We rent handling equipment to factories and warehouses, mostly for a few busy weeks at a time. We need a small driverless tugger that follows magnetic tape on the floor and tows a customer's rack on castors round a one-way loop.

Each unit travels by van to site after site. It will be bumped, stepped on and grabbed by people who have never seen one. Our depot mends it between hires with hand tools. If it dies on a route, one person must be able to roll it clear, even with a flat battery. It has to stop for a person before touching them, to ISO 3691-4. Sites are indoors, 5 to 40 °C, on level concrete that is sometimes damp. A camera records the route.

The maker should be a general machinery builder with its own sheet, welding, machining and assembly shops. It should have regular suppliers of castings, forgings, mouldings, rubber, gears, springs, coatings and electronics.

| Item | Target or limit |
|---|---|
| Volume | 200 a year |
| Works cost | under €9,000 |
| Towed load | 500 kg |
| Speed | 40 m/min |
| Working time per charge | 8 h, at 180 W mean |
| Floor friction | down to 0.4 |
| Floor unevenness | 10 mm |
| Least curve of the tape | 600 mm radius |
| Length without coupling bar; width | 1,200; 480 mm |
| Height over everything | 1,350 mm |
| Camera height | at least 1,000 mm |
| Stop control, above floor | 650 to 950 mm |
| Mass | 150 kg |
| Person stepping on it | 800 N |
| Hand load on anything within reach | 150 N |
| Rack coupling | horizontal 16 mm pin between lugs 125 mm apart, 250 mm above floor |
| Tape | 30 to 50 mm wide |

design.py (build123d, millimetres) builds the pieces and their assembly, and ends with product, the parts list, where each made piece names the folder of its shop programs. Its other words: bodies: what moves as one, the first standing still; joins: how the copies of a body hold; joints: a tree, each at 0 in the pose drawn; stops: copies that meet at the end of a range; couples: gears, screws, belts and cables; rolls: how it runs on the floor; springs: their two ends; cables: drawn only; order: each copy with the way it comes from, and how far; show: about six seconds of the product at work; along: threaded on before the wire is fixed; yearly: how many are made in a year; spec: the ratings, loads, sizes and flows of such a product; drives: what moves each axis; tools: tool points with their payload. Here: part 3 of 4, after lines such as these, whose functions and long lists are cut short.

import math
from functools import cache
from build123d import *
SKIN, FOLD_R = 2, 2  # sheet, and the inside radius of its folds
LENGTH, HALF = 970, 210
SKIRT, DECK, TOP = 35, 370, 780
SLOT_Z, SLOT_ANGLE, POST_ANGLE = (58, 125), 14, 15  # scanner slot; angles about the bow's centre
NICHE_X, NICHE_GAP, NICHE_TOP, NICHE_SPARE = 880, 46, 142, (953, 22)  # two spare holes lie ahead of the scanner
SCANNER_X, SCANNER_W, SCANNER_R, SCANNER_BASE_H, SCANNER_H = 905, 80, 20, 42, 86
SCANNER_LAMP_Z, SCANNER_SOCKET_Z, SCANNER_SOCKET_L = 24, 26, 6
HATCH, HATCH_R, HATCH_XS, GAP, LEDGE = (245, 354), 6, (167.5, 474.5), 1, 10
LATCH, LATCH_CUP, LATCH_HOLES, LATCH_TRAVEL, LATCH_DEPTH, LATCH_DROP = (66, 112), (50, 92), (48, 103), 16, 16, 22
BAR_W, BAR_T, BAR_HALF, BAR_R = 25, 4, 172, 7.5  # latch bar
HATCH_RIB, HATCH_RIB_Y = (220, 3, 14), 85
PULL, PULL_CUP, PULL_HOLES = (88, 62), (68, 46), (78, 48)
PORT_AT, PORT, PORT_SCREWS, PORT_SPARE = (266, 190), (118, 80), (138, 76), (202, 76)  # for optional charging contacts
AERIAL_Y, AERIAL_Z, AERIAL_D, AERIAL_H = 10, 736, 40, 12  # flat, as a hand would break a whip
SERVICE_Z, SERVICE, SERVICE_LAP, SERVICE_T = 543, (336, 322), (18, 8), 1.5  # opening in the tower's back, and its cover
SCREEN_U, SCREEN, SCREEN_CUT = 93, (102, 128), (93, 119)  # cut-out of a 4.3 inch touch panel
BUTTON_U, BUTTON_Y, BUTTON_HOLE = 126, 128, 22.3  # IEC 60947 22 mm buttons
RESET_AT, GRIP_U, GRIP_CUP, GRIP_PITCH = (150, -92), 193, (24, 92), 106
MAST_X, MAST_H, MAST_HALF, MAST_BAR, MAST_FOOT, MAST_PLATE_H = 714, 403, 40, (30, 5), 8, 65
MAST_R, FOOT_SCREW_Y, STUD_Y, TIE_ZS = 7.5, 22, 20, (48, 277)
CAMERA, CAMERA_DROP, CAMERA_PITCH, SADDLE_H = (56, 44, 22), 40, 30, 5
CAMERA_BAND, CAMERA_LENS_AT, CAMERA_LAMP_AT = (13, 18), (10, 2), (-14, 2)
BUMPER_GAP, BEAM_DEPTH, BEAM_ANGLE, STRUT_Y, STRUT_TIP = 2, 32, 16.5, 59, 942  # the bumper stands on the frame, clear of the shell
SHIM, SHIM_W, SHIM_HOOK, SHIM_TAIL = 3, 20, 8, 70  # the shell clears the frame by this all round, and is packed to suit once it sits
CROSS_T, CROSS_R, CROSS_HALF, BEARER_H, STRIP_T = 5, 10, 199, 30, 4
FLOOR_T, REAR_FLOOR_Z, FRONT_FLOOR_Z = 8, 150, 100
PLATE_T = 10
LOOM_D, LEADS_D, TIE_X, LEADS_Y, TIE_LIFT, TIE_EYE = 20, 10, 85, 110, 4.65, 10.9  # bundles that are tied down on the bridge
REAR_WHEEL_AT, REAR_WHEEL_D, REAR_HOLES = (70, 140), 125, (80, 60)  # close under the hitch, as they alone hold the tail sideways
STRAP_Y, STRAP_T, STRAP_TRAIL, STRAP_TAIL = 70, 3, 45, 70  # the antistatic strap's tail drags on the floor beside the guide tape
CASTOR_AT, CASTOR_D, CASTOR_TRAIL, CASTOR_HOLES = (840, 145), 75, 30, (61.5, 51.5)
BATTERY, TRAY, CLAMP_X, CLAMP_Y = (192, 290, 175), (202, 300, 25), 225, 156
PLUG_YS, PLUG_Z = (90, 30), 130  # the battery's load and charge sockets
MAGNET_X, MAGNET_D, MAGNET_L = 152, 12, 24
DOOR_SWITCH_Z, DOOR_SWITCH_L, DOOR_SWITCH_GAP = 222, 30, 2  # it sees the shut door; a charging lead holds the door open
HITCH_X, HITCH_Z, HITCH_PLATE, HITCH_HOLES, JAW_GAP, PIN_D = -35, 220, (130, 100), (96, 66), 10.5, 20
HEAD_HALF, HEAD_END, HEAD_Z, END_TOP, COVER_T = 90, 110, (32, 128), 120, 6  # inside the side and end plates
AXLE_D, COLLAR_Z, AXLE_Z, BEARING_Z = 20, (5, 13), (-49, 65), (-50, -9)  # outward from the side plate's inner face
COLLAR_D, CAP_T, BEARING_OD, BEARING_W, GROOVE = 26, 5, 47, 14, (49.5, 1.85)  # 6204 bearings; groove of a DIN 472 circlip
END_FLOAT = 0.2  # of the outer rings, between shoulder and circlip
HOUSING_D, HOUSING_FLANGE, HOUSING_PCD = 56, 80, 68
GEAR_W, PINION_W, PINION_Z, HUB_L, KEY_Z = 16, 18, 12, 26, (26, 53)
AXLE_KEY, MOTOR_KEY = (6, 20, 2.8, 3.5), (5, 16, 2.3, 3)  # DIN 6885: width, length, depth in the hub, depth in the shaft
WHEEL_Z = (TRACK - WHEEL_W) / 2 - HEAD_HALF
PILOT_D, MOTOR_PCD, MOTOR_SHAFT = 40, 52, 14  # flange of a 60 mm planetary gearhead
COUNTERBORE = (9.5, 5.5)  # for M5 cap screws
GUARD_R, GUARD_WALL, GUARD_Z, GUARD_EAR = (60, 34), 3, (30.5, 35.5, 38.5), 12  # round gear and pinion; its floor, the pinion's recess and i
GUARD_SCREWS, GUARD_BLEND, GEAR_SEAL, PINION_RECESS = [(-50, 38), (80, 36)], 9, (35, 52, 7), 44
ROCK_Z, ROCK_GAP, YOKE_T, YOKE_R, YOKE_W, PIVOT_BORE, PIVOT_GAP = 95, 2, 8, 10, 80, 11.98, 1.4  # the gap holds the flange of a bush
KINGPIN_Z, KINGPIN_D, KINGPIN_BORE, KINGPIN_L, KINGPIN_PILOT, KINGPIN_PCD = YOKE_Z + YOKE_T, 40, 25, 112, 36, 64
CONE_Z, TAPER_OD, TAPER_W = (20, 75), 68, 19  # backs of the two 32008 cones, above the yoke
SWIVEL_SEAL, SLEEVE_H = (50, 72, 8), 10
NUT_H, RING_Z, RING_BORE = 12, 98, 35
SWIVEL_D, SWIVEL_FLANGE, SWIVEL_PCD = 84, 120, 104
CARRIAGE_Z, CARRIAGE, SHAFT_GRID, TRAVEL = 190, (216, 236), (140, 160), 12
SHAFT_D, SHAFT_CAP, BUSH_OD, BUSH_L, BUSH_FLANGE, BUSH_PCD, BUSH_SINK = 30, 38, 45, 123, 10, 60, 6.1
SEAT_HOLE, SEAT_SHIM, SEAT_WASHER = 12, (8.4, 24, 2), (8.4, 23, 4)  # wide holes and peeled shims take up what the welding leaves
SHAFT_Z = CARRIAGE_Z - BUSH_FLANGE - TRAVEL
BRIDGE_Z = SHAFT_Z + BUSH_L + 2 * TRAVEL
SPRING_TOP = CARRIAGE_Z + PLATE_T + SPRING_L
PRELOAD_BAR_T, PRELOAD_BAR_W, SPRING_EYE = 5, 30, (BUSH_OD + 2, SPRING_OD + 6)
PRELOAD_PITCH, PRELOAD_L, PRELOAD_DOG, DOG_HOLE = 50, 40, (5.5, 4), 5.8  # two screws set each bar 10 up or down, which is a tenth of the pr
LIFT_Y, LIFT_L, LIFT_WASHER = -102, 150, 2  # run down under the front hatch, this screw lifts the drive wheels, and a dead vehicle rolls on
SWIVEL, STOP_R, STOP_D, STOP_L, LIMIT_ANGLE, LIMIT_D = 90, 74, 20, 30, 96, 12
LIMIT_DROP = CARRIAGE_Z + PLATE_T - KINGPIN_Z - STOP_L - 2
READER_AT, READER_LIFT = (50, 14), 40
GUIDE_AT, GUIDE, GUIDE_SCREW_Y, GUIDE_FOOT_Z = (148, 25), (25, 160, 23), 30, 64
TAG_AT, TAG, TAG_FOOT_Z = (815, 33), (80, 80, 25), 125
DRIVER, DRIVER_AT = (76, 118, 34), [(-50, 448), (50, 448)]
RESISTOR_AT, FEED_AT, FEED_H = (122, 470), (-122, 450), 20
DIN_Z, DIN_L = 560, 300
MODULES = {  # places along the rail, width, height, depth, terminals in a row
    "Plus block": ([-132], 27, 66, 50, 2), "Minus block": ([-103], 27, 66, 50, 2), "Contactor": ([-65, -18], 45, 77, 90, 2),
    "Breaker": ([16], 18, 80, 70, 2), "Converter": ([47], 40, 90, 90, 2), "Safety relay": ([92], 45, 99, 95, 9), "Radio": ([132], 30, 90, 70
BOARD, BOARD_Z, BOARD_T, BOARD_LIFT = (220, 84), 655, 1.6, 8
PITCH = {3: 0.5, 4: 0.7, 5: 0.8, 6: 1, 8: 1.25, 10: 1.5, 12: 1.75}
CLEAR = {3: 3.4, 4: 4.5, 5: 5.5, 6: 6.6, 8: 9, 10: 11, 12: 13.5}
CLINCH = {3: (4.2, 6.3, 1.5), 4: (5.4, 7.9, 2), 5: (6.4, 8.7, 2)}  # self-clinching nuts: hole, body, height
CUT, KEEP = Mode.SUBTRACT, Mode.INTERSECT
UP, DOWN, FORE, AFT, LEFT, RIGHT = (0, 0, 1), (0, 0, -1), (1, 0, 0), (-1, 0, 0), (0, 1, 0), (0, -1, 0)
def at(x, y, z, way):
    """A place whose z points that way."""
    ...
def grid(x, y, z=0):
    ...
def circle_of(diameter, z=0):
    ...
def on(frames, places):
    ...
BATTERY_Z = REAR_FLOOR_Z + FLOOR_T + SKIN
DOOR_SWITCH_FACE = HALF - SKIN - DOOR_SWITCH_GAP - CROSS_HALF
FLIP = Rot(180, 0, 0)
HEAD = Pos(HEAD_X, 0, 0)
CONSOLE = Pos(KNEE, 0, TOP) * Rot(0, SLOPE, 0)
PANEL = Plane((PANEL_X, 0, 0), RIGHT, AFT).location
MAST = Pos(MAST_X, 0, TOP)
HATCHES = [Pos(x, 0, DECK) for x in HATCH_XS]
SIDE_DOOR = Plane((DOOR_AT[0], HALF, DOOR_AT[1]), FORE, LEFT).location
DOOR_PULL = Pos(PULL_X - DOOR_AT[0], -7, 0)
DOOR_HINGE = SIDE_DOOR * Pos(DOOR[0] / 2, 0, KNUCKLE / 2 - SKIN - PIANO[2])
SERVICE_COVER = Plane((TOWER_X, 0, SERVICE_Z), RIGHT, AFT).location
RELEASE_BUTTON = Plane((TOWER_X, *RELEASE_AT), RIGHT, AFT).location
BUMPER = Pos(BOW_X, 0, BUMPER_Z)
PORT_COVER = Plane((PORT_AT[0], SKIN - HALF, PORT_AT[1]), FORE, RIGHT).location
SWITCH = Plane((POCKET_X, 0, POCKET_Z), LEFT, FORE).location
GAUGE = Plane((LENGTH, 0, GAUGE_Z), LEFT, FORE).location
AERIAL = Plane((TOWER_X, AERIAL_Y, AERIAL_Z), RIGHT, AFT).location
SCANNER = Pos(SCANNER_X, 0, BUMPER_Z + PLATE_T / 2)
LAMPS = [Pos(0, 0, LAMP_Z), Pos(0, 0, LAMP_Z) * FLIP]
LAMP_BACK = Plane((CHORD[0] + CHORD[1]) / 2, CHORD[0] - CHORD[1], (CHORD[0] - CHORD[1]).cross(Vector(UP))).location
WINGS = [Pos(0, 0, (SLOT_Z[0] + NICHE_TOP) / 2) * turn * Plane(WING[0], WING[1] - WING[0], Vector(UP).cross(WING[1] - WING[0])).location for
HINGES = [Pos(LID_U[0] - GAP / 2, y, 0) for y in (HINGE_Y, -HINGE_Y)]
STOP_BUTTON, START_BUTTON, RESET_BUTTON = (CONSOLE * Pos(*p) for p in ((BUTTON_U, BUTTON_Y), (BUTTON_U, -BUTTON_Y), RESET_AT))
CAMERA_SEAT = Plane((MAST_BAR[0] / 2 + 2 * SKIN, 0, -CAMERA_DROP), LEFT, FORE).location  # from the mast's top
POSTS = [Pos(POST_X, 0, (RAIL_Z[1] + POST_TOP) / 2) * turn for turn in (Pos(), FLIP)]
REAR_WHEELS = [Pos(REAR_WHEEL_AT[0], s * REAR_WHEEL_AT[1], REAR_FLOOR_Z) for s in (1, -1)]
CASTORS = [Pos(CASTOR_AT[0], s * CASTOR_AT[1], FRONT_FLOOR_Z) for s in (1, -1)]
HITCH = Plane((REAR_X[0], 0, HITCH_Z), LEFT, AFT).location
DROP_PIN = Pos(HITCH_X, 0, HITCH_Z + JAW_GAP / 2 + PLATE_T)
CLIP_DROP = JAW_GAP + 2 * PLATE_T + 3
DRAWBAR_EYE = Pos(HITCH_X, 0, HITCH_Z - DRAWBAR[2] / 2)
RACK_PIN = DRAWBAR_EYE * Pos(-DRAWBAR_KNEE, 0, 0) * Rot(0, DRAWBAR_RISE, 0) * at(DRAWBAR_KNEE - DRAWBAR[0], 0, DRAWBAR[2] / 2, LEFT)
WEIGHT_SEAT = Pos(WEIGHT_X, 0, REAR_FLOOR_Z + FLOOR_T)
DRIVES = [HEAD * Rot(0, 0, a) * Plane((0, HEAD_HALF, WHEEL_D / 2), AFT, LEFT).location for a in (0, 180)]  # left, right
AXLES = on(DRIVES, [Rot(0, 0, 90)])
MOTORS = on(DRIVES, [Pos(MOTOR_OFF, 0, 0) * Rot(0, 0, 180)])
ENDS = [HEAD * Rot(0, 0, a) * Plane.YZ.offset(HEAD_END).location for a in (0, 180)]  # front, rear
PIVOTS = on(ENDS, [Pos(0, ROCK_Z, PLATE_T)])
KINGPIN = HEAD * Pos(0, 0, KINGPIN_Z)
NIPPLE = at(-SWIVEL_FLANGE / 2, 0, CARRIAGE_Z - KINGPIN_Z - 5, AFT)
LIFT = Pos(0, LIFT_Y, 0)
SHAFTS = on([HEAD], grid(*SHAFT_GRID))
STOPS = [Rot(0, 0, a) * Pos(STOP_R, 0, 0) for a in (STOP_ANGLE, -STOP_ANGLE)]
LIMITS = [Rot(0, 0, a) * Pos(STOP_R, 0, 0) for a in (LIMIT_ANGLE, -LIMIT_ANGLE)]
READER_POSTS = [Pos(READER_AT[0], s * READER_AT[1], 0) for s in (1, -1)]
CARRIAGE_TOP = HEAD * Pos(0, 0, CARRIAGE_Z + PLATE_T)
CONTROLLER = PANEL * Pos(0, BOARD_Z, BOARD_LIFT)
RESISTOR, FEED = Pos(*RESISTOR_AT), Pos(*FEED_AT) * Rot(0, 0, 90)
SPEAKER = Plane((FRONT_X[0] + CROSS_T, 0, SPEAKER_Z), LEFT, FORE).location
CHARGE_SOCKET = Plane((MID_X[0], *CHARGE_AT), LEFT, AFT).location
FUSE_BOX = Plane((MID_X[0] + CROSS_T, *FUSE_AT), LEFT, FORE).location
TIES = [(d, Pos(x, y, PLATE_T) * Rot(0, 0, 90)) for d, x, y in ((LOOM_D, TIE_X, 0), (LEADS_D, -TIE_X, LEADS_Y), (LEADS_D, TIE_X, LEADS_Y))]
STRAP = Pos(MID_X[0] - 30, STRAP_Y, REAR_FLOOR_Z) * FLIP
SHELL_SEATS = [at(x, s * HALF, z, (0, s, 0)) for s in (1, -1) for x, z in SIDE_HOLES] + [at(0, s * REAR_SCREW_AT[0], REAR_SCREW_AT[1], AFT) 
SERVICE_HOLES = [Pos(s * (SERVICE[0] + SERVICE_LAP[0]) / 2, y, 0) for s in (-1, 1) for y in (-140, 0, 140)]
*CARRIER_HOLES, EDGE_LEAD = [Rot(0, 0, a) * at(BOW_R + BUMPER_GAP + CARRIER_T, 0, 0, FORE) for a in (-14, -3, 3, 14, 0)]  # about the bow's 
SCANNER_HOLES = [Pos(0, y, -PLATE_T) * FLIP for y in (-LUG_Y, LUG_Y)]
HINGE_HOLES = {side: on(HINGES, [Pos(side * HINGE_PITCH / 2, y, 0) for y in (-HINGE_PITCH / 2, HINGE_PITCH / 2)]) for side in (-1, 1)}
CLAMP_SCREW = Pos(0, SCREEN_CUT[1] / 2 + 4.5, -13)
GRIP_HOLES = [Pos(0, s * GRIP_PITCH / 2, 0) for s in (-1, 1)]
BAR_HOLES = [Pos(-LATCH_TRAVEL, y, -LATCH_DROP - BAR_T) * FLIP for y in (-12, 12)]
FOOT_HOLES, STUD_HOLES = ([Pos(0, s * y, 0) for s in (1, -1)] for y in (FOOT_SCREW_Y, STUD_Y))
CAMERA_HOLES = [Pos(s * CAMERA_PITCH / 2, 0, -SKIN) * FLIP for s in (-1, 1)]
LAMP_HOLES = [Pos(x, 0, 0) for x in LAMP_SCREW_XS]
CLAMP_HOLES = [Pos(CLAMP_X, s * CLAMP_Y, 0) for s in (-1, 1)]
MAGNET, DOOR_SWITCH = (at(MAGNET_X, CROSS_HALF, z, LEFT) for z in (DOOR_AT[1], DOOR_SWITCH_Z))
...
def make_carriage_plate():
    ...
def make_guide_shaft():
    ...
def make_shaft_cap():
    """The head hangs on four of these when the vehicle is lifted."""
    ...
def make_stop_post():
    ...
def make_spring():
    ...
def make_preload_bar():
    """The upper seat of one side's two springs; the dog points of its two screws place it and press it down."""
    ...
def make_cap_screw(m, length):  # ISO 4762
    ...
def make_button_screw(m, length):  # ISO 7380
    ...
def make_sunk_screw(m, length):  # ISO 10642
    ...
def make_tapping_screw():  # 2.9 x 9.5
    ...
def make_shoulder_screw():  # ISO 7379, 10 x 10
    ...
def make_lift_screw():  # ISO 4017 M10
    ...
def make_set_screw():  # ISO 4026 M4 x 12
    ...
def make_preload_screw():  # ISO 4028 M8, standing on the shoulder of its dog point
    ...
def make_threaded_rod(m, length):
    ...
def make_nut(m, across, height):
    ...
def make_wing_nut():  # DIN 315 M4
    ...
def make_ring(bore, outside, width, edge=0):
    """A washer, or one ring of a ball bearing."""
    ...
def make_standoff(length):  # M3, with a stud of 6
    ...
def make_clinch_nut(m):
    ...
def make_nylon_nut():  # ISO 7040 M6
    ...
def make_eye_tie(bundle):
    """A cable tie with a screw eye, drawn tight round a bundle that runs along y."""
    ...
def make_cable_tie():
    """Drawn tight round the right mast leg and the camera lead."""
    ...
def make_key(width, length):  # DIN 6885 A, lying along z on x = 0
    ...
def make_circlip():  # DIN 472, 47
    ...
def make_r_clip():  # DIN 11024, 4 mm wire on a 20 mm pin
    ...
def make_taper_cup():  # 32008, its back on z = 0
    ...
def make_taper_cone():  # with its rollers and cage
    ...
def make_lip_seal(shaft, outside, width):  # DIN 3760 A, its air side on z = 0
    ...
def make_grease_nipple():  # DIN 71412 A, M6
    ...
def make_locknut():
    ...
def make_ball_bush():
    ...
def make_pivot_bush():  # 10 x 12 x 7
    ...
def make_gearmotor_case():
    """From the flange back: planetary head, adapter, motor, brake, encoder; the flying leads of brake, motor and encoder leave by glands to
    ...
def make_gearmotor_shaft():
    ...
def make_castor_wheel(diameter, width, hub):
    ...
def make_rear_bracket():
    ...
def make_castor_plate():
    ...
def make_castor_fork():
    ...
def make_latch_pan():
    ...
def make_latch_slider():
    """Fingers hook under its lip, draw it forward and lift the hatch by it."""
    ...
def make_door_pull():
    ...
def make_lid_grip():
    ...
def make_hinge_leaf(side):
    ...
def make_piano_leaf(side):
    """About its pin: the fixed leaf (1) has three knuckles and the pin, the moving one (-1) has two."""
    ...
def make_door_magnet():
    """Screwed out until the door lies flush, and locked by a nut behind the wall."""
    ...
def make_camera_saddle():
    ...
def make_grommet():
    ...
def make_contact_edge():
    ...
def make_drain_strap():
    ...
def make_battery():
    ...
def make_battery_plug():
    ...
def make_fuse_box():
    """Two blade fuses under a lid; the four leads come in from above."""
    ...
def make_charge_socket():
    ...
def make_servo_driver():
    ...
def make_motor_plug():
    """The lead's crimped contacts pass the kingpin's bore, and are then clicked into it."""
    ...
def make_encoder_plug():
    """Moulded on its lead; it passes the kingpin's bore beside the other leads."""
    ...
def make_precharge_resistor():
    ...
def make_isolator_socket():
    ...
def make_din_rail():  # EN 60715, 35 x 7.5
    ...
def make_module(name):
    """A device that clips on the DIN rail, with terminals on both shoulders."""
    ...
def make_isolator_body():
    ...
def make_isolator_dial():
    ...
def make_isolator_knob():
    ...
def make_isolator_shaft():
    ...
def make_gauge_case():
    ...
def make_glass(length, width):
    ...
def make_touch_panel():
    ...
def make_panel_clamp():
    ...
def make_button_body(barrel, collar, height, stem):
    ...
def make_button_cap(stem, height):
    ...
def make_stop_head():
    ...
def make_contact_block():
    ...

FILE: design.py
def make_scanner_base():
    with BuildPart() as base:
        pad(SCANNER_W, SCANNER_W, SCANNER_R, 0, SCANNER_BASE_H)
        fillet(base.edges().group_by(Axis.Z)[-1], 1.5)
        with Locations(*[at(SCANNER_W / 2, y, SCANNER_LAMP_Z, FORE) for y in (-7, 7)]):  # status lamps
            turned((0, 0), (5, 0), (3.5, 0.8), (0, 0.8))
        with Locations(at(-SCANNER_W / 2, 0, SCANNER_SOCKET_Z, AFT)):  # M12 socket, 12-pole
            rod(12, -2, SCANNER_SOCKET_L)
        holes(on([Pos(0, 0, PLATE_T)], SCANNER_HOLES), 5, 12)
    return base.part


def make_scanner_hood():
    with BuildPart() as hood:
        turned((0, SCANNER_BASE_H), (72, SCANNER_BASE_H), (66, SCANNER_H - 4), (60, SCANNER_H), (0, SCANNER_H))
    return hood.part


def sensor_case(size, screws, socket):
    pad(*size[:2], 4, 0, size[2])
    holes(on([Pos(0, 0, -SKIN)], screws), 4, 8)
    with Locations(socket):
        rod(11, size[2], size[2] + 8)


def make_guide_sensor():
    with BuildPart() as sensor:
        sensor_case(GUIDE, GUIDE_HOLES, (0, 58))
    return sensor.part


def make_tag_reader():
    with BuildPart() as reader:
        sensor_case(TAG, TAG_HOLES, (22, 20))
    return reader.part


def make_encoder_ring():
    with BuildPart() as ring:
        turned((RING_BORE + 1, 0), (64, 0), (64, 12), (RING_BORE, 12), (RING_BORE, 0.5))
        holes([RING_SCREW], 4, 14, 4)
    return ring.part


def make_encoder_reader():
    with BuildPart() as reader:
        block(32.6, READER_AT[0] - 4, -17.5, 17.5, 0, 16)
        block(32.6, READER_AT[0] + 5, -17.5, 17.5, 0, 5)
        holes(on(READER_POSTS, [Pos(0, 0, 5)]), CLEAR[3], 5)
    return reader.part


@cache
def make_proximity_switch():
    with BuildPart() as switch:
        rod(LIMIT_D, -LIMIT_DROP, 12)  # its face is 2 above the stop post
        rod(10, 12, 18)
    return switch.part


def make_door_switch():
    back = DOOR_SWITCH_FACE - DOOR_SWITCH_L
    with BuildPart() as switch:
        rod(LIMIT_D, back, DOOR_SWITCH_FACE)
        rod(10, back - 4, back)
    return switch.part


def make_speaker():
    with BuildPart() as speaker:
        pad(96, 30, 6, 0, 3)
        pad(70, 70, 10, 0, 32)
        with Locations(*[(0, y) for y in range(-20, 21, 8)]):  # grille
            block(-22, 22, -2, 2, 29, 32, CUT)
        holes(on(SPEAKER_HOLES, [Pos(0, 0, 3)]), CLEAR[4], 3)
    return speaker.part


def make_aerial():
    """A puck that lies flat on the tower's back."""
    with BuildPart() as aerial:
        rod(6, -9, 0)
        turned((0, 0), (AERIAL_D, 0), (AERIAL_D, AERIAL_H - 3), (AERIAL_D - 6, AERIAL_H), (0, AERIAL_H))
    return aerial.part


def make_camera():
    with BuildPart() as camera:
        pad(*CAMERA[:2], 6, 0, CAMERA[2])
        fillet(camera.edges().group_by(Axis.Z)[-1], 2)
        pad(CAMERA[0] + 1, CAMERA[1] + 1, 6.5, *CAMERA_BAND)  # over the seam of its two halves
        with Locations((*CAMERA_LENS_AT, CAMERA[2])):  # barrel, ring and lens
            turned((0, 0), (24, 0), (24, 5), (22, 5), (22, 8), (17, 8), (15, 5), (9, 5), (6, 6), (0, 6))
        with Locations((*CAMERA_LAMP_AT, CAMERA[2])):
            pad(14, 6, 2, -0.8, 0, CUT)
        with Locations(at(-CAMERA[0] / 2, 6, 11, AFT)):  # plug
            rod(8, -1, 6)
        holes(on([Pos(0, 0, SKIN)], CAMERA_HOLES), 3, 7)
    return camera.part


# ================================================================ where the fasteners sit
def lifted(places, z):
    return on(places, [Pos(0, 0, z)])


AXLE_TIPS, AXLE_HEELS = lifted(DRIVES, WHEEL_Z + HUB_L), on(DRIVES, [Pos(0, 0, BEARING_Z[0]) * FLIP])
PINION_TIPS = lifted(MOTORS, PINION_Z + PINION_W)
BRIDGE, SHAFT_FEET = HEAD * Pos(0, 0, BRIDGE_Z), on(SHAFTS, [Pos(0, 0, SHAFT_Z) * FLIP])
STOP_POSTS = [*on([HEAD * Pos(0, 0, CARRIAGE_Z)], on(STOPS, [FLIP])), KINGPIN * Pos(-STOP_R, 0, 0)]
CASTOR_SEATS = on(REAR_WHEELS, on(grid(*REAR_HOLES, -2.5), [FLIP])) + on(CASTORS, on(grid(*CASTOR_HOLES, -2.5), [FLIP]))
SHIM_SEATS = [Plane(seat.offset(-SKIN - SHIM / 2).origin, back, Vector(back).cross(Vector(UP))).location  # all hang upright
              for seat, back in zip(map(Plane, SHELL_SEATS), 2 * [None, FORE, FORE, FORE] + [RIGHT, LEFT]) if back]
SWIVEL_SEALS = [KINGPIN * Pos(0, 0, CONE_Z[0] - 1) * FLIP, KINGPIN * Pos(0, 0, CONE_Z[1] + 1)]
BRIDGE_FEET = on([BRIDGE], SEAT_HOLES)
LIFT_SEAT = BRIDGE * LIFT * Pos(0, 0, PLATE_T)
LIFT_GAP = CARRIAGE_Z + LIFT_L - BRIDGE_Z - PLATE_T - LIFT_WASHER  # under the lift screw's head: more than the suspension drops
BEARINGS = on(DRIVES, [Pos(0, 0, z) for z in BEARING_Z])
TAPERS = [KINGPIN * Pos(0, 0, CONE_Z[0] + TAPER_W) * FLIP, KINGPIN * Pos(0, 0, CONE_Z[1] - TAPER_W)]
MAST_TOP = MAST * Pos(0, 0, MAST_H)
GUIDE_SEAT, TAG_SEAT = HEAD * Pos(GUIDE_AT[0], 0, GUIDE_AT[1]), Pos(TAG_AT[0], 0, TAG_AT[1])
DRIVERS, DIN_RAIL = [PANEL * Pos(*p) for p in DRIVER_AT], PANEL * Pos(0, DIN_Z, 0)
SCREEN_SEAT, GRIP = CONSOLE * Pos(SCREEN_U, 0, 0), CONSOLE * Pos(GRIP_U, 0, 0)
BATTERY_SEAT = Pos(HATCH_XS[0], 0, BATTERY_Z)
PLUGS = [BATTERY_SEAT * Plane((BATTERY[0] / 2, y, PLUG_Z), LEFT, FORE).location for y in PLUG_YS]
FEED_PLUG, MOTOR_PLUGS, ENCODER_PLUGS = PANEL * FEED * Pos(0, 0, FEED_H), on(DRIVERS, [MOTOR_SOCKET]), on(DRIVERS, [ENCODER_SOCKET])
SIZES = {"ISO4762": make_cap_screw, "ISO7380": make_button_screw, "ISO10642": make_sunk_screw}
SCREWS = {  # standard, thread, length, places; all of M4 and over are set with threadlocker
    "Housing screw": ("ISO4762", 5, 20, on(DRIVES, on(circle_of(HOUSING_PCD, -10), [FLIP]))),
    "Gearmotor screw": ("ISO4762", 5, 12, on(MOTORS, circle_of(MOTOR_PCD, PLATE_T - COUNTERBORE[1]))),
    "End plate screw": ("ISO4762", 5, 16, on(DRIVES, END_HOLES)),
    "Guard screw": ("ISO10642", 4, 35, lifted(on(DRIVES, GUARD_HOLES), GUARD_Z[2])),
    "Head screw": ("ISO7380", 4, 12, lifted(on(DRIVES, COVER_HOLES), COVER_T)),
    "Pinion screw": ("ISO7380", 5, 12, lifted(PINION_TIPS, 1.5)),
    "Axle screw": ("ISO7380", 8, 20, lifted(AXLE_HEELS, CAP_T)),
    "Wheel screw": ("ISO7380", 8, 20, lifted(AXLE_TIPS, CAP_T)),
    "Shaft screw": ("ISO7380", 8, 16, lifted(SHAFT_FEET, CAP_T)),
    "Bridge screw": ("ISO4762", 12, 25, lifted(SHAFTS, BRIDGE_Z + PLATE_T)),
    "Seat screw": ("ISO4762", 8, 25, lifted(BRIDGE_FEET, PLATE_T + SEAT_WASHER[2])),
    "Weight screw": ("ISO4762", 8, 20, on([WEIGHT_SEAT], WEIGHT_HOLES)),
    "Stop screw": ("ISO4762", 8, 30, lifted(STOP_POSTS, STOP_L - 8)),
    "Tie screw": ("ISO7380", 5, 8, lifted(on([BRIDGE], TIE_HOLES), 1.9)),
    "Fuse box screw": ("ISO7380", 4, 8, lifted(on([FUSE_BOX], FUSE_HOLES), 3)),
    "Kingpin screw": ("ISO10642", 6, 16, on([KINGPIN], on(circle_of(KINGPIN_PCD, -YOKE_T), [FLIP]))),
    "Swivel screw": ("ISO4762", 8, 20, on([CARRIAGE_TOP], circle_of(SWIVEL_PCD))),
    "Bush screw": ("ISO4762", 6, 12, on(SHAFTS, on(circle_of(BUSH_PCD, CARRIAGE_Z - BUSH_FLANGE + BUSH_SINK), [FLIP]))),
    "Reader screw": ("ISO4762", 3, 10, lifted(on([CARRIAGE_TOP], READER_POSTS), READER_LIFT + 5)),
    "Bracket screw": ("ISO7380", 5, 8, on(ENDS[:1], GUIDE_FOOT_HOLES) + TAG_FOOT_HOLES),
    "Sensor screw": ("ISO7380", 4, 8, on([GUIDE_SEAT], GUIDE_HOLES) + on([TAG_SEAT], TAG_HOLES)),
    "Scanner screw": ("ISO7380", 5, 20, on([SCANNER], SCANNER_HOLES)),
    "Castor screw": ("ISO7380", 8, 12, lifted(CASTOR_SEATS, 1.6)),
    "Strap screw": ("ISO7380", 6, 10, lifted([STRAP], STRAP_T)),
    "Speaker screw": ("ISO7380", 4, 8, lifted(on([SPEAKER], SPEAKER_HOLES), 3)),
    "Socket screw": ("ISO4762", 3, 20, lifted(on([CHARGE_SOCKET], CHARGE_HOLES), 16)),
    "Plate screw": ("ISO7380", 4, 6, on([PANEL], PANEL_HOLES)),
    "Device screw": ("ISO7380", 4, 8, lifted(on(DRIVERS, DRIVER_HOLES), 3) + lifted(on([DIN_RAIL], DIN_HOLES), 1)),
    "Board screw": ("ISO7380", 3, 6, lifted(on([CONTROLLER], BOARD_HOLES), BOARD_T)),
    "Small device screw": ("ISO7380", 3, 8, lifted(on([PANEL * RESISTOR], RESISTOR_HOLES), 2) + lifted(on([PANEL * FEED], FEED_HOLES), 3)),
    "Shell screw": ("ISO7380", 4, 10, SHELL_SEATS),
    "Service screw": ("ISO7380", 4, 8, lifted(on([SERVICE_COVER], SERVICE_HOLES), SERVICE_T)),
    "Bumper screw": ("ISO10642", 5, 16, on([BUMPER], CARRIER_HOLES)),
    "Latch screw": ("ISO7380", 3, 6, on(HATCHES, grid(*LATCH_HOLES, 1.5)) + on([SIDE_DOOR * DOOR_PULL], grid(*PULL_HOLES, 1.5)) + lifted(on([GRIP], GRIP_HOLES), 1.5)),
    "Bar screw": ("ISO7380", 3, 8, on(HATCHES, BAR_HOLES)),
    "Cover screw": ("ISO7380", 3, 6, on([PORT_COVER], grid(*PORT_SCREWS, SKIN))),
    "Port screw": ("ISO7380", 5, 8, on([PORT_COVER], grid(*PORT_SPARE, SKIN))),
    "Hinge screw": ("ISO10642", 4, 10, lifted(on([CONSOLE], HINGE_HOLES[-1] + HINGE_HOLES[1]), 5)),
    "Mast screw": ("ISO4762", 6, 16, lifted(on([MAST], FOOT_HOLES), MAST_BAR[1])),
    "Camera screw": ("ISO7380", 3, 8, on([MAST_TOP * CAMERA_SEAT], CAMERA_HOLES)),
    "Clamp screw": ("ISO4762", 4, 16, on([SCREEN_SEAT * Rot(0, 0, a) for a in (0, 180)], [CLAMP_SCREW * Pos(0, 0, -5) * FLIP])),
    "Hitch screw": ("ISO4762", 10, 25, on([HITCH], grid(*HITCH_HOLES, FLOOR_T))),
}
NUTS = {  # thread, and the holes of each sheet that take one
    "Small clinch nut": (3, {"Hatch-1": on(HATCHES[:1], grid(*LATCH_HOLES)), "Hatch-2": on(HATCHES[1:], grid(*LATCH_HOLES)), "Console lid-1": on([GRIP], GRIP_HOLES),
                             "Side door-1": on([SIDE_DOOR * DOOR_PULL], grid(*PULL_HOLES)), "Port cover-1": on([PORT_COVER], grid(*PORT_SCREWS)),
                             "Electrical plate-1": on([PANEL * RESISTOR], RESISTOR_HOLES) + on([PANEL * FEED], FEED_HOLES)}),
    "Large clinch nut": (4, {"Tower top-1": on([CONSOLE], HINGE_HOLES[-1]), "Console lid-1": on([CONSOLE], HINGE_HOLES[1]),
                             "Electrical plate-1": on(DRIVERS, DRIVER_HOLES) + on([DIN_RAIL], DIN_HOLES), "Tower back-1": on([SERVICE_COVER], SERVICE_HOLES)}),
    "Port clinch nut": (5, {"Port cover-1": on([PORT_COVER], grid(*PORT_SPARE))}),
}


def nuts(name):
    m, sheets = NUTS[name]
    return [place * Pos(0, 0, -SKIN) * FLIP * make_clinch_nut(m) for places in sheets.values() for place in places]


def screws(name):
    standard, m, length, places = SCREWS[name]
    return [place * SIZES[standard](m, length) for place in places]


def clipped(name, k=0):
    return DIN_RAIL * Pos(MODULES[name][0][k], 0, 0)


if __name__ == "__main__":
    assembly = Compound(children=[
        Pos(0, 0, REAR_FLOOR_Z) * make_rear_floor(),  # Rear floor-1
        Pos(0, 0, FRONT_FLOOR_Z) * make_front_floor(),  # Front floor-1
        Pos() * make_rear_member(),  # Rear member-1
        Pos() * make_middle_member(),  # Middle member-1
        Pos() * make_front_member(),  # Front member-1
        Pos() * make_left_rail(),  # Left rail-1
        Pos() * make_right_rail(),  # Right rail-1
        *[BRIDGE * Pos(0, 0, -SEAT_SHIM[2]) * Rot(0, 0, a) * make_bridge_seat() for a in (0, 180)],  # Bridge seat
        Pos(sum(HATCH_XS) / 2, 0, 0) * make_deck_bearer(),  # Deck bearer-1
        *[Pos(0, y, 0) * make_bumper_strut() for y in (STRUT_Y, -STRUT_Y)],  # Bumper strut
        BUMPER * make_bumper_beam(),  # Bumper beam-1
        *[p * make_tower_post() for p in POSTS],  # Tower post
        HITCH * Pos(0, 0, -CROSS_T) * make_hitch_pad(),  # Hitch pad-1
        BATTERY_SEAT * Pos(0, 0, -SKIN) * make_battery_tray(),  # Battery tray-1
        WEIGHT_SEAT * make_tail_weight(),  # Tail weight-1

        Pos() * make_shell(),  # Shell-1
        Pos() * make_left_side(),  # Left side-1
        Pos() * make_right_side(),  # Right side-1
        Pos() * make_rear_panel(),  # Rear panel-1
        Pos() * make_tower_back(),  # Tower back-1
        SERVICE_COVER * make_service_cover(),  # Service cover-1
        Pos() * make_tower_top(),  # Tower top-1
        MAST * Pos(0, 0, -SKIN) * make_mast_beam(),  # Mast beam-1
        Pos(0, 0, DECK) * make_deck(),  # Deck-1
        *[p * make_hatch_ledge() for p in lifted(HATCHES, -SKIN)],  # Hatch ledge
        CONSOLE * Pos(0, 0, -SKIN) * make_console_ledge(),  # Console ledge-1
        *[Pos(0, 0, z) * make_niche_plate() for z in (SLOT_Z[0], NICHE_TOP + SKIN)],  # Niche plate
        *[p * make_niche_wing() for p in WINGS],  # Niche wing
        SWITCH * Pos(0, 0, -SKIN) * make_switch_pocket(),  # Switch pocket-1
        *[p * make_shell_shim() for p in SHIM_SEATS],  # Shell shim
        PORT_COVER * make_port_cover(),  # Port cover-1
        *[p * make_hatch() for p in HATCHES],  # Hatch
        *[p * Pos(0, y, -SKIN) * make_hatch_rib() for p in HATCHES for y in (HATCH_RIB_Y, -HATCH_RIB_Y)],  # Hatch rib
        *[p * make_latch_pan() for p in HATCHES],  # Latch pan
        *[p * Pos(-LATCH_TRAVEL, 0, 0) * make_latch_slider() for p in HATCHES],  # Latch slider
        *[p * Pos(-LATCH_TRAVEL, 0, -LATCH_DROP - BAR_T) * make_latch_bar() for p in HATCHES],  # Latch bar
        SIDE_DOOR * make_side_door(),  # Side door-1
        SIDE_DOOR * DOOR_PULL * make_door_pull(),  # Door pull-1

        DOOR_HINGE * make_piano_leaf(1),  # Door hinge-1
        DOOR_HINGE * make_piano_leaf(-1),  # Door leaf-1
        MAGNET * make_door_magnet(),  # Door magnet-1
        DOOR_SWITCH * make_door_switch(),  # Door switch-1
        DOOR_SWITCH * Pos(0, 0, -CROSS_T) * FLIP * make_nut(LIMIT_D, 18, 6),  # Door nut-1
        MAGNET * Pos(0, 0, -CROSS_T) * FLIP * make_nut(MAGNET_D, 18, 6),  # Door nut-2
        *[p * make_lamp_lens() for p in on(LAMPS, [LAMP_BACK])],  # Lamp lens
        *[p * make_lamp_board() for p in on(LAMPS, [LAMP_BACK * Pos(0, 0, -BOARD_T)])],  # Lamp board
        *[p * make_tapping_screw() for p in on(LAMPS, on([LAMP_BACK * Pos(0, 0, -BOARD_T) * FLIP], LAMP_HOLES))],  # Lamp screw
        BUMPER * make_bumper_carrier(),  # Bumper carrier-1
        BUMPER * make_contact_edge(),  # Contact edge-1
        SCANNER * make_scanner_base(),  # Scanner base-1
        SCANNER * make_scanner_hood(),  # Scanner hood-1
        SWITCH * make_isolator_body(),  # Isolator body-1
        SWITCH * make_isolator_shaft(),  # Isolator shaft-1
        SWITCH * make_isolator_dial(),  # Isolator dial-1
        SWITCH * make_isolator_knob(),  # Isolator knob-1
        GAUGE * make_gauge_case(),  # Gauge case-1
        GAUGE * Pos(0, 2.5, 2) * make_glass(40, 13),  # Gauge display-1
        AERIAL * make_aerial(),  # Aerial-1
        AERIAL * Pos(0, 0, -SKIN - 2) * make_nut(6, 8, 2),  # Aerial nut-1
        RELEASE_BUTTON * make_button_body(16, 18, 2, 12),  # Release body-1
        RELEASE_BUTTON * make_button_cap(12, 2),  # Release cap-1
        RELEASE_BUTTON * Pos(0, 0, -SKIN - 3) * make_nut(16, 19, 3),  # Release nut-1

        *[MAST * Rot(0, 0, a) * make_mast_leg() for a in (0, 180)],  # Mast leg
        MAST_TOP * Pos(0, 0, -MAST_BAR[1]) * make_mast_plate(),  # Mast plate-1
        *[MAST * Pos(0, 0, z) * make_cable_tie() for z in TIE_ZS],  # Cable tie
        *[p * make_threaded_rod(4, 30) for p in lifted(on([MAST_TOP], STUD_HOLES), 30 - MAST_BAR[1])],  # Camera stud
        *[p * Rot(0, 0, 120) * make_wing_nut() for p in lifted(on([MAST_TOP], STUD_HOLES), SKIN + SADDLE_H)],  # Wing nut
        MAST_TOP * Pos(0, 0, SKIN) * make_camera_saddle(),  # Camera saddle-1
        MAST_TOP * make_camera_bracket(),  # Camera bracket-1
        MAST_TOP * CAMERA_SEAT * make_camera(),  # Camera-1
        MAST * make_grommet(),  # Grommet-1

        CONSOLE * make_console_lid(),  # Console lid-1
        *[p * make_hinge_leaf(-1) for p in on([CONSOLE], HINGES)],  # Fixed leaf
        *[p * make_hinge_leaf(1) for p in on([CONSOLE], HINGES)],  # Moving leaf
        GRIP * make_lid_grip(),  # Lid grip-1
        SCREEN_SEAT * make_touch_panel(),  # Touch panel-1
        SCREEN_SEAT * Pos(-2, 0, 4) * make_glass(54, 95),  # Touch glass-1
        *[SCREEN_SEAT * Rot(0, 0, a) * make_panel_clamp() for a in (0, 180)],  # Panel clamp
        STOP_BUTTON * make_ring(BUTTON_HOLE, 60, 1),  # Stop disc-1
        STOP_BUTTON * Pos(0, 0, 1) * make_button_body(22, 29.5, 7, 18),  # Stop body-1
        STOP_BUTTON * Pos(0, 0, 1) * make_stop_head(),  # Stop head-1
        STOP_BUTTON * Pos(0, 0, -SKIN - 6) * make_ring(22, 29, 6),  # Stop nut-1
        STOP_BUTTON * Pos(0, 0, 1) * make_contact_block(),  # Stop contacts-1
        START_BUTTON * make_button_body(22, 29.5, 11, 21),  # Start body-1
        START_BUTTON * make_button_cap(21, 11),  # Start cap-1
        START_BUTTON * Pos(0, 0, -SKIN - 6) * make_ring(22, 29, 6),  # Start nut-1
        START_BUTTON * make_contact_block(),  # Start contacts-1
        RESET_BUTTON * make_button_body(16, 18, 2, 12),  # Reset body-1
        RESET_BUTTON * make_button_cap(12, 2),  # Reset cap-1
        RESET_BUTTON * Pos(0, 0, -SKIN - 3) * make_nut(16, 19, 3),  # Reset nut-1

        BATTERY_SEAT * make_battery(),  # Battery-1
        *[p * make_battery_plug() for p in PLUGS],  # Battery plug
        *[p * make_threaded_rod(6, 200) for p in lifted(CLAMP_HOLES, REAR_FLOOR_Z + 200)],  # Battery rod
        Pos(CLAMP_X, 0, BATTERY_Z + BATTERY[2]) * make_battery_bar(),  # Battery bar-1
        *[p * make_nylon_nut() for p in lifted(CLAMP_HOLES, BATTERY_Z + BATTERY[2] + STRIP_T)],  # Battery nut
        CHARGE_SOCKET * make_charge_socket(),  # Charge socket-1
        FUSE_BOX * make_fuse_box(),  # Fuse box-1
        BRIDGE * TIES[0][1] * make_eye_tie(LOOM_D),  # Loom tie-1
        *[BRIDGE * p * make_eye_tie(d) for d, p in TIES[1:]],  # Lead tie
        PANEL * make_electrical_plate(),  # Electrical plate-1
        *[p * make_servo_driver() for p in DRIVERS],  # Servo driver
        *[p * make_motor_plug() for p in MOTOR_PLUGS],  # Motor plug
        *[p * make_encoder_plug() for p in ENCODER_PLUGS],  # Encoder plug
        PANEL * RESISTOR * make_precharge_resistor(),  # Precharge resistor-1
        PANEL * FEED * make_isolator_socket(),  # Isolator socket-1
        FEED_PLUG * make_battery_plug(),  # Isolator plug-1
        DIN_RAIL * make_din_rail(),  # DIN rail-1
        clipped("Plus block") * make_module("Plus block"),  # Plus block-1
        clipped("Minus block") * make_module("Minus block"),  # Minus block-1
        *[clipped("Contactor", k) * make_module("Contactor") for k in (0, 1)],  # Contactor
        clipped("Breaker") * make_module("Breaker"),  # Breaker-1
        clipped("Converter") * make_module("Converter"),  # Converter-1
        clipped("Safety relay") * make_module("Safety relay"),  # Safety relay-1
        clipped("Radio") * make_module("Radio"),  # Radio-1
        CONTROLLER * make_controller_board(),  # Controller board-1
        *[p * make_ring(3, CLINCH[3][0], BOARD_LIFT + SKIN) for p in lifted(on([CONTROLLER], BOARD_HOLES), -BOARD_LIFT - SKIN)],  # Board standoff
        SPEAKER * make_speaker(),  # Speaker-1
        Pos() * make_tag_bracket(),  # Tag bracket-1
        TAG_SEAT * make_tag_reader(),  # Tag reader-1
        STRAP * make_drain_strap(),  # Drain strap-1

        *[p * make_rear_bracket() for p in REAR_WHEELS],  # Rear bracket
        *[p * at(0, 0, REAR_WHEEL_D / 2 - REAR_FLOOR_Z, LEFT) * make_castor_wheel(REAR_WHEEL_D, 36, 44) for p in REAR_WHEELS],  # Rear wheel
        *[p * make_castor_plate() for p in CASTORS],  # Castor plate
        *[p * make_castor_fork() for p in CASTORS],  # Castor fork
        *[p * at(-CASTOR_TRAIL, 0, CASTOR_D / 2 - FRONT_FLOOR_Z, LEFT) * make_castor_wheel(CASTOR_D, 25, 30) for p in CASTORS],  # Castor wheel
        *[p * make_ring(8.4, 16, 1.6) for p in CASTOR_SEATS],  # Castor washer
        HITCH * make_clevis_plate(),  # Clevis plate-1
        *[Pos(HITCH_X, 0, HITCH_Z + z) * make_clevis_jaw() for z in (-JAW_GAP / 2 - PLATE_T, JAW_GAP / 2)],  # Clevis jaw
        DROP_PIN * make_drop_pin(),  # Drop pin-1
        DROP_PIN * Pos(0, 0, -CLIP_DROP) * Rot(0, 0, 90) * make_r_clip(),  # Pin clip-1
        DRAWBAR_EYE * make_drawbar(),  # Drawbar-1
        RACK_PIN * make_drawbar_tube(),  # Drawbar tube-1

        BRIDGE * make_bridge(),  # Bridge-1
        *[p * FLIP * make_ring(*SEAT_SHIM) for p in BRIDGE_FEET],  # Seat shim
        *[p * make_ring(*SEAT_WASHER) for p in lifted(BRIDGE_FEET, PLATE_T)],  # Seat washer
        *[p * make_guide_shaft() for p in lifted(SHAFTS, SHAFT_Z)],  # Guide shaft
        *[p * make_shaft_cap() for p in SHAFT_FEET],  # Shaft cap
        *[p * make_spring() for p in lifted(SHAFTS, CARRIAGE_Z + PLATE_T)],  # Spring
        *[HEAD * Pos(0, s * SHAFT_GRID[1] / 2, SPRING_TOP) * make_preload_bar() for s in (1, -1)],  # Preload bar
        *[p * make_preload_screw() for p in lifted(on([HEAD], PRELOAD_HOLES), SPRING_TOP + PRELOAD_BAR_T)],  # Preload screw
        *[p * make_nut(8, 13, 4) for p in lifted(on([BRIDGE], PRELOAD_HOLES), PLATE_T)],  # Preload nut
        LIFT_SEAT * make_ring(10.5, 20, LIFT_WASHER),  # Lift washer-1
        LIFT_SEAT * Pos(0, 0, LIFT_WASHER + LIFT_GAP) * make_lift_screw(),  # Lift screw-1
        CARRIAGE_TOP * make_carriage_plate(),  # Carriage plate-1
        *[p * make_ball_bush() for p in lifted(SHAFTS, CARRIAGE_Z)],  # Ball bush
        KINGPIN * make_swivel_housing(),  # Swivel housing-1
        *[p * make_taper_cup() for p in TAPERS],  # Bearing cup
        *[p * make_taper_cone() for p in TAPERS],  # Bearing cone
        *[p * make_lip_seal(*SWIVEL_SEAL) for p in SWIVEL_SEALS],  # Swivel seal
        KINGPIN * NIPPLE * make_grease_nipple(),  # Grease nipple-1
        *[p * make_stop_post() for p in STOP_POSTS],  # Stop post
        *[p * make_proximity_switch() for p in on([CARRIAGE_TOP], LIMITS)],  # Limit switch
        *[p * make_nut(LIMIT_D, 18, 6) for p in on([CARRIAGE_TOP], LIMITS)],  # Limit nut
        *[p * make_standoff(READER_LIFT) for p in on([CARRIAGE_TOP], READER_POSTS)],  # Reader standoff
        CARRIAGE_TOP * Pos(0, 0, READER_LIFT) * make_encoder_reader(),  # Encoder reader-1
        KINGPIN * Pos(0, 0, RING_Z) * make_encoder_ring(),  # Encoder ring-1
        KINGPIN * Pos(0, 0, RING_Z) * RING_SCREW * make_set_screw(),  # Ring screw-1
        KINGPIN * Pos(0, 0, CONE_Z[1]) * make_seal_sleeve(),  # Seal sleeve-1
        KINGPIN * Pos(0, 0, CONE_Z[1] + SLEEVE_H) * make_locknut(),  # Locknut-1
        KINGPIN * make_kingpin(),  # Kingpin-1
        HEAD * make_yoke(),  # Yoke-1
        *[p * Pos(0, 0, PIVOT_GAP) * FLIP * make_pivot_bush() for p in PIVOTS],  # Pivot bush
        *[p * make_shoulder_screw() for p in PIVOTS],  # Pivot screw

        *[p * make_side_plate() for p in DRIVES],  # Side plate
        *[p * make_end_plate() for p in ENDS],  # End plate
        HEAD * Pos(0, 0, HEAD_Z[1]) * make_head_cover(),  # Head cover-1
        *[p * make_gear_guard() for p in DRIVES],  # Gear guard
        *[p * FLIP * make_lip_seal(*GEAR_SEAL) for p in lifted(DRIVES, GUARD_Z[2])],  # Gear seal
        HEAD * make_guide_bracket(),  # Guide bracket-1
        GUIDE_SEAT * make_guide_sensor(),  # Guide sensor-1
        *[p * make_gearmotor_case() for p in MOTORS],  # Gearmotor case
        *[p * make_gearmotor_shaft() for p in MOTORS],  # Gearmotor shaft
        *[p * Pos(MOTOR_SHAFT / 2 - MOTOR_KEY[3], 0, PINION_Z + PINION_W / 2) * make_key(*MOTOR_KEY[:2]) for p in MOTORS],  # Pinion key
        *[p * make_pinion() for p in lifted(MOTORS, PINION_Z)],  # Pinion
        *[p * make_ring(5.3, 20, 1.5) for p in PINION_TIPS],  # Pinion washer
        *[p * make_axle_housing() for p in DRIVES],  # Axle housing
        *[p * make_ring(28.7, BEARING_OD, BEARING_W, 1) for p in BEARINGS],  # Outer ring
        *[p * make_ring(AXLE_D, 28.6, BEARING_W, 0.7) for p in BEARINGS],  # Inner ring
        *[p * make_circlip() for p in lifted(DRIVES, BEARING_Z[1] + BEARING_W + END_FLOAT + 0.05)],  # Circlip
        *[p * make_axle_spacer() for p in lifted(DRIVES, BEARING_Z[0] + BEARING_W)],  # Axle spacer
        *[p * make_axle() for p in AXLES],  # Axle
        *[p * make_key(*AXLE_KEY[:2]) for p in on(AXLES, [Pos(AXLE_D / 2 - AXLE_KEY[3], 0, z) for z in KEY_Z])],  # Axle key
        *[p * make_axle_cap() for p in AXLE_HEELS + AXLE_TIPS],  # Axle cap
        *[p * make_wheel_gear() for p in lifted(AXLES, COLLAR_Z[1])],  # Wheel gear
        *[p * make_wheel_hub() for p in lifted(AXLES, WHEEL_Z)],  # Wheel hub
        *[p * make_tyre() for p in lifted(AXLES, WHEEL_Z)],  # Tyre

        *nuts("Small clinch nut"),  # Small clinch nut
        *nuts("Large clinch nut"),  # Large clinch nut
        *nuts("Port clinch nut"),  # Port clinch nut
        *screws("Housing screw"),  # Housing screw
        *screws("Gearmotor screw"),  # Gearmotor screw
        *screws("End plate screw"),  # End plate screw
        *screws("Guard screw"),  # Guard screw
        *screws("Head screw"),  # Head screw
        *screws("Pinion screw"),  # Pinion screw
        *screws("Axle screw"),  # Axle screw
        *screws("Wheel screw"),  # Wheel screw
        *screws("Shaft screw"),  # Shaft screw
        *screws("Bridge screw"),  # Bridge screw
        *screws("Seat screw"),  # Seat screw
        *screws("Weight screw"),  # Weight screw
        *screws("Stop screw"),  # Stop screw
        *screws("Tie screw"),  # Tie screw
        *screws("Fuse box screw"),  # Fuse box screw
        *screws("Kingpin screw"),  # Kingpin screw
        *screws("Swivel screw"),  # Swivel screw
        *screws("Bush screw"),  # Bush screw
        *screws("Reader screw"),  # Reader screw
        *screws("Bracket screw"),  # Bracket screw
        *screws("Sensor screw"),  # Sensor screw
        *screws("Scanner screw"),  # Scanner screw
        *screws("Castor screw"),  # Castor screw
        *screws("Strap screw"),  # Strap screw
        *screws("Speaker screw"),  # Speaker screw
        *screws("Socket screw"),  # Socket screw
        *screws("Plate screw"),  # Plate screw
        *screws("Device screw"),  # Device screw
        *screws("Board screw"),  # Board screw
        *screws("Small device screw"),  # Small device screw
        *screws("Shell screw"),  # Shell screw
        *screws("Service screw"),  # Service screw
        *screws("Bumper screw"),  # Bumper screw
        *screws("Latch screw"),  # Latch screw
        *screws("Bar screw"),  # Bar screw
        *screws("Cover screw"),  # Cover screw
        *screws("Port screw"),  # Port screw
        *screws("Hinge screw"),  # Hinge screw
        *screws("Mast screw"),  # Mast screw
        *screws("Camera screw"),  # Camera screw
        *screws("Clamp screw"),  # Clamp screw
        *screws("Hitch screw"),  # Hitch screw
    ])


# ================================================================ product
YELLOW, BLACK, ZINC, OXIDE = "#f0d514 paint", "black paint", "zinc steel", "blackened steel"
DC01, S235, S355 = "steel DC01", "mild steel S235", "structural steel S355"


def made(names, material, finish, **more):
    return {name: {"folder": name.lower().replace(" ", "_"), "material": material, "finish": finish, **more} for name in names}


def unit(name, material, parts):
    """The pieces of one bought unit: finish, grams and threads of each."""
    return {piece: {"bought": name, "material": material, "finish": finish, "grams": grams, **({"threads": threads} if threads else {})}
            for piece, (finish, grams, *threads) in parts.items()}


def thread(d, z0, z1, male=False, pitch=None, place=Pos()):
    return {"male": male, "d": d, "pitch": pitch or PITCH[d], "from": point(place, 0, 0, z0), "to": point(place, 0, 0, z1)}


def point(place, x=0, y=0, z=0):
    return [round(v, 3) for v in (place * Pos(x, y, z)).position]


def way(place, x=0, y=0, z=1):
    return [round(a - b, 3) for a, b in zip(point(place, x, y, z), point(place))]


def some(name, *numbers):
    return [f"{name}-{n}" for n in numbers]


def first(*names):
    return [f"{name}-1" for name in names]


def share(name, k=0, of=1):
    """The k-th of so many equal shares of a set of screws."""
    size = len(SCREWS[name][3]) // of
    return some(name, *range(k * size + 1, (k + 1) * size + 1))


def nuts_in(sheet):
    return [f"{name}-{n}" for name, (_, sheets) in NUTS.items()
            for n, owner in enumerate([owner for owner, places in sheets.items() for _ in places], 1) if owner == sheet]


def put(copies, side=UP, travel=40):
    return {"put": [copies] if isinstance(copies, str) else copies, "from": list(side), "travel": travel}


def group(name, base, *steps):
    return {"group": name, "steps": [{"put": [base]}, *steps]}


def drive_in(name, *numbers, travel=30):
    """Screws that lie parallel go in along their axis."""
    numbers = numbers or range(1, len(SCREWS[name][3]) + 1)
    return put(some(name, *numbers), way(SCREWS[name][3][numbers[0] - 1]), travel)


PIECES = {
    **made(["Shell", "Left side", "Right side", "Rear panel", "Tower back", "Service cover", "Tower top", "Deck", "Hatch ledge", "Console ledge",
            "Niche plate", "Niche wing", "Switch pocket", "Port cover", "Side door"], DC01, YELLOW),
    **made(["Mast beam"], S235, YELLOW),
    **made(["Hatch", "Console lid", "Battery tray", "Camera bracket"], DC01, BLACK),
    **made(["Rear floor", "Front floor", "Rear member", "Middle member", "Front member", "Left rail", "Right rail", "Bridge seat", "Tower post", "Hitch pad",
            "Deck bearer", "Bumper strut", "Bumper beam", "Hatch rib", "Mast plate", "Tail weight"], S235, BLACK),
    **made(["Mast leg"], S355, BLACK),
    **made(["Side plate", "End plate", "Yoke", "Carriage plate", "Bridge"], S235, OXIDE),
    **made(["Clevis plate", "Clevis jaw", "Battery bar", "Axle cap", "Shaft cap", "Preload bar"], S235, ZINC),
    **made(["Drawbar", "Drawbar tube", "Latch bar"], S355, ZINC),
    **made(["Drop pin"], "steel C45", ZINC),
    **made(["Axle housing", "Axle spacer", "Swivel housing", "Stop post"], "steel C45", OXIDE),
    **made(["Guide shaft"], "hardened shaft steel", "ground steel"),
    **made(["Axle", "Kingpin", "Seal sleeve"], "alloy steel 42CrMo4", OXIDE),
    **made(["Wheel gear", "Pinion"], "case-hardening steel 16MnCr5", "steel"),
    **made(["Tyre"], "TPU", "#3a2a26 plastic"),
    **made(["Spring"], "spring steel", OXIDE),
    **made(["Bumper carrier", "Guide bracket", "Tag bracket", "Head cover", "Electrical plate"], "aluminium 5052-H32", "aluminium"),
    **made(["Gear guard"], "aluminium 6061-T6", "aluminium"),
    **made(["Wheel hub"], "aluminium 6061-T6", "black anodised aluminium"),
    **made(["Shell shim"], "galvanised steel DX51D", ZINC),
    **made(["Lamp lens"], "PC", "#dcd8ff plastic"),
    **made(["Controller board", "Lamp board"], "FR4", "green plastic"),
    **{name: {"bought": f"{standard} M{m}x{length}"} for name, (standard, m, length, _) in SCREWS.items()},
    "Lamp screw": {"bought": "TAPPING 2.9x9.5"},
    "Ring screw": {"bought": "ISO4026 M4x12"},
    **{name: {"bought": f"CLINCH M{m}"} for name, (m, _) in NUTS.items()},
    "Board standoff": {"bought": f"STANDOFF M3x{BOARD_LIFT + SKIN}"},
    "Lift screw": {"bought": f"ISO4017 M10x{LIFT_L}"},  # a nylon patch keeps it from turning by itself
    "Lift washer": {"bought": "ISO7089 M10"},
    "Castor washer": {"bought": "ISO7089 M8"},
    "Battery nut": {"bought": "ISO7040 M6"},
    "Limit nut": {"bought": "ISO4035 M12x1"},
    "Door nut": {"bought": "ISO4035 M12x1"},
    "Preload nut": {"bought": "ISO4035 M8"},
    "Wing nut": {"bought": "DIN315 M4", "finish": OXIDE},
    "Camera stud": {"bought": "ROD M4x30", "finish": OXIDE},
    "Battery rod": {"bought": "ROD M6x200"},
    "Outer ring": {"bought": "BEARING 6204"},
    "Inner ring": {"bought": "BEARING 6204"},
    **unit("taper roller bearing 32008, 40 x 68 x 19", "bearing steel 100Cr6", {"Bearing cup": ("ground steel", 89), "Bearing cone": ("ground steel", 181)}),
    **unit("rotary shaft seal 50 x 72 x 8, DIN 3760 A", "rubber NBR", {"Swivel seal": ("black rubber", 26)}),
    **unit("rotary shaft seal 35 x 52 x 7, DIN 3760 A", "rubber NBR", {"Gear seal": ("black rubber", 13)}),
    **unit("grease nipple M6, DIN 71412 A", "steel", {"Grease nipple": (ZINC, 3.1, thread(6, 0, -5.5, True))}),
    **unit("linear ball bush 30 x 45 x 123, long and flanged, 2490 N", "bearing steel", {"Ball bush": ("ground steel", 680)}),
    **unit("flanged plain bush 10 x 12 x 7, flange 18, plastic", "pa6", {"Pivot bush": ("dark grey plastic", 0.6)}),
    **unit("shoulder screw 10 x 10, M8, ISO 7379, 12.9", "steel", {"Pivot screw": (OXIDE, 20, thread(8, 0, -13, True))}),
    **unit("self-locking shaft nut M40 x 1.5", "steel", {"Locknut": (ZINC, 115, thread(KINGPIN_D, 0, NUT_H, pitch=1.5))}),
    **unit("internal circlip DIN472 47 x 1.75", "spring steel", {"Circlip": (OXIDE, 8)}),
    **unit("DIN 6885 A key 6 x 6 x 20", "steel C45", {"Axle key": ("bright steel", 5.3)}),
    **unit("DIN 6885 A key 5 x 5 x 16", "steel C45", {"Pinion key": ("bright steel", 2.9)}),
    **unit("black nylon cable tie, 4.8 wide, with an eye for M5, 220 N", "pa6", {"Loom tie": ("black plastic", 1.5), "Lead tie": ("black plastic", 1.3)}),
    **unit("cable tie 2.5 x 160, nylon, 80 N", "pa6", {"Cable tie": ("black plastic", 0.3)}),
    **unit("penny washer M5, 20 x 1.5", "steel", {"Pinion washer": (ZINC, 3.4)}),
    **unit("heavy washer DIN 6340 M8, 8.4 x 23 x 4, hardened", "steel", {"Seat washer": (OXIDE, 11.3)}),
    **unit("laminated shim washer 8.4 x 24 x 2, to peel in layers of 0.05", "stainless steel 304", {"Seat shim": ("stainless steel", 6.2)}),
    **unit("set screw with dog point M8 x 40, ISO 4028", "steel", {"Preload screw": (OXIDE, 12, thread(8, 0, PRELOAD_L - PRELOAD_DOG[1], True))}),
    **unit("R-clip 4 mm, for 16 to 20 mm pin, DIN11024, zinc-plated", "spring steel", {"Pin clip": (ZINC, 18)}),
    **unit("male-female hexagon standoff M3 x 40 + 6, brass", "brass", {"Reader standoff": ("brass", 8.8, thread(3, 0, -6, True), thread(3, READER_LIFT, READER_LIFT - 6))}),

    **unit("brushless servo gearmotor 24 V 200 W 3000 rpm, 10:1 planetary gearbox, 0.25 N m spring brake and encoder, on flying leads", "aluminium", {
        "Gearmotor case": ("dark grey paint", 2200, *[thread(5, 0, -10, place=p) for p in circle_of(MOTOR_PCD)]),
        "Gearmotor shaft": ("bright steel", 80, thread(5, PINION_Z + PINION_W - 0.5, PINION_Z + PINION_W - 13))}),
    **unit("rigid AGV castor 125 x 36, polyurethane on ball bearings, 150 kg", "steel", {"Rear bracket": (BLACK, 357), "Rear wheel": ("black rubber", 450)}),
    **unit("swivelling AGV castor 75 x 25, polyurethane on ball bearings, 75 kg", "steel", {"Castor plate": (BLACK, 153), "Castor fork": (BLACK, 194), "Castor wheel": ("black rubber", 87)}),
    **unit("torque hinge 40 x 40, left, 1.2 N m, for M4", "zinc", {"Fixed leaf": (BLACK, 38), "Moving leaf": (BLACK, 27)}),
    **unit("flush slide latch 112 x 66, with its return spring and a lifting lip", "stainless steel 304", {
        "Latch pan": ("stainless steel", 115), "Latch slider": ("chrome", 95, *[thread(3, 0, -8, place=Pos(LATCH_TRAVEL, 0, BAR_T) * p) for p in BAR_HOLES])}),
    **unit("recessed pull 88 x 62", "stainless steel 304", {"Door pull": ("stainless steel", 105)}),
    **unit("recessed grip 120 x 34", "ABS", {"Lid grip": ("black plastic", 13)}),
    **unit("screw-in magnetic catch M12 x 1, 24 long, 10 N", "steel", {"Door magnet": (ZINC, 19, thread(MAGNET_D, HALF - SKIN - CROSS_HALF, HALF - SKIN - CROSS_HALF - MAGNET_L, True, 1))}),
    **unit("piano hinge 25 x 0.8, 100 long, unplated, to weld on", "steel", {"Door hinge": (YELLOW, 14), "Door leaf": (YELLOW, 9)}),
    **unit("saddle of the camera's mount, for a 12 mm bar", "pa6", {"Camera saddle": ("black plastic", 3.3)}),
    **unit("rubber grommet for a 9 mm hole, 9 x 6, 2 mm panel", "rubber", {"Grommet": ("black rubber", 0.5)}),
    **unit("safety contact edge 30 x 37, self-adhesive, 8k2 end resistor", "rubber EPDM", {"Contact edge": ("black rubber", 270)}),
    **unit("antistatic drain strap 20 x 3", "rubber", {"Drain strap": ("black rubber", 19)}),
    **unit("LiFePO4 battery 24 V 60 Ah with protection board and thermistor", "steel", {"Battery": ("#23407a paint", 15000)}),
    **unit("two-pole battery plug 50 A, keyed", "PC", {"Battery plug": ("red plastic", 35)}),
    **unit("two-pole power plug 50 A, keyed, on the isolator's tails", "PC", {"Isolator plug": ("grey plastic", 35)}),
    **unit("two-pole panel socket 50 A, keyed, finger-safe", "PC", {"Isolator socket": ("grey plastic", 35)}),
    **unit("four-pole power plug 30 A, rectangular, keyed and latching, with crimp contacts", "pa6", {"Motor plug": ("orange plastic", 14)}),
    **unit("moulded M12 signal plug, A-coded, 12-pole, 1.5 A", "pa6", {"Encoder plug": ("black plastic", 12, thread(12, 0, -8, True, 1))}),
    **unit("wirewound resistor 10 ohm 25 W, in an aluminium case", "aluminium", {"Precharge resistor": ("brass", 14)}),
    **unit("two-pole charging socket 50 A, keyed", "PC", {"Charge socket": ("red plastic", 45)}),
    **unit("servo driver 24 V, 15 A rated, 30 A peak, RS-485, with two-channel safe torque off, halt input and encoder output", "aluminium", {
        "Servo driver": (BLACK, 330, thread(12, 0, -10, pitch=1, place=ENCODER_SOCKET))}),
    **unit("DIN rail 35 x 7.5, EN 60715", "steel", {"DIN rail": (ZINC, 100)}),
    **unit("two-way fuse box with MAXI blade fuses, 40 A and 30 A, 32 V", "pa6", {"Fuse box": ("black plastic", 90)}),
    **unit("DIN distribution block 80 A, red", "pa6", {"Plus block": ("red plastic", 70)}),
    **unit("DIN distribution block 80 A, blue", "pa6", {"Minus block": ("blue plastic", 70)}),
    **unit("DC contactor 50 A with mirror contact, coil 24 V 5 W with suppressor diode", "pa6", {"Contactor": ("light grey plastic", 530)}),
    **unit("DC circuit breaker 6 A", "pa6", {"Breaker": ("white plastic", 110)}),
    **unit("DC-DC converter 18 to 36 V in, 24 V 4 A out", "aluminium", {"Converter": ("aluminium", 400)}),
    **unit("configurable safety relay 24 V 3 W, PL e, 20 inputs, contact edge input, two-axis speed monitor, 4 safe outputs of 2 A, 6 signal outputs", "pa6", {"Safety relay": ("yellow plastic", 235)}),
    **unit("RS-485 Wi-Fi radio 24 V 2 W", "aluminium", {"Radio": ("dark grey paint", 160)}),
    **unit("flat puck aerial 2.4 GHz, 40 x 12, with bulkhead SMA socket", "ABS", {"Aerial": ("black plastic", 25, thread(6, 0, -9, True, 0.75)), "Aerial nut": ("brass", 0.4, thread(6, 0, 2, pitch=0.75))}),
    **unit("battery isolator switch 100 A", "pa6", {"Isolator body": ("black plastic", 150, thread(22, 0, 9, True, 1.5)), "Isolator shaft": ("black plastic", 2.5),
                                                  "Isolator dial": ("#a81c14 plastic", 20, thread(22, 0, 10, pitch=1.5)), "Isolator knob": ("#d0281a plastic", 18)}),
    **unit("snap-in battery gauge 24 V 0.2 W", "ABS", {"Gauge case": ("black plastic", 25), "Gauge display": ("#20e080 plastic", 2)}),
    **unit("touch panel 4.3 inch 24 V 4 W, with its clamps", "ABS", {"Touch panel": ("#1c1e20 plastic", 230), "Touch glass": ("#5a68c0 plastic", 15), "Panel clamp": (ZINC, 5, thread(4, 0, -3, place=CLAMP_SCREW))}),
    **unit("yellow legend disc 60 mm", "PC", {"Stop disc": ("yellow plastic", 3)}),
    **unit("low emergency stop switch, 40 mm head on a 22 mm mount, 2 NC", "pa6", {
        "Stop body": ("yellow plastic", 14, thread(22, 0, -14, True, 1.5)), "Stop head": ("red plastic", 14),
        "Stop nut": ("grey plastic", 4, thread(22, 0, 6, pitch=1.5)), "Stop contacts": ("grey plastic", 28)}),
    **unit("green start button on a 22 mm mount, 1 NO, with 24 V lamp", "pa6", {
        "Start body": ("chrome", 12, thread(22, 0, -14, True, 1.5)), "Start cap": ("#0c7048 plastic", 2.5),
        "Start nut": ("grey plastic", 3, thread(22, 0, 6, pitch=1.5)), "Start contacts": ("grey plastic", 30)}),
    **unit("black reset button on a 16 mm mount, 1 NO, 3 A", "aluminium", {
        "Reset body": (BLACK, 8, thread(16, 0, -14, True, 1)), "Reset cap": (BLACK, 2), "Reset nut": ("nickel", 2.4, thread(16, 0, 3, pitch=1))}),
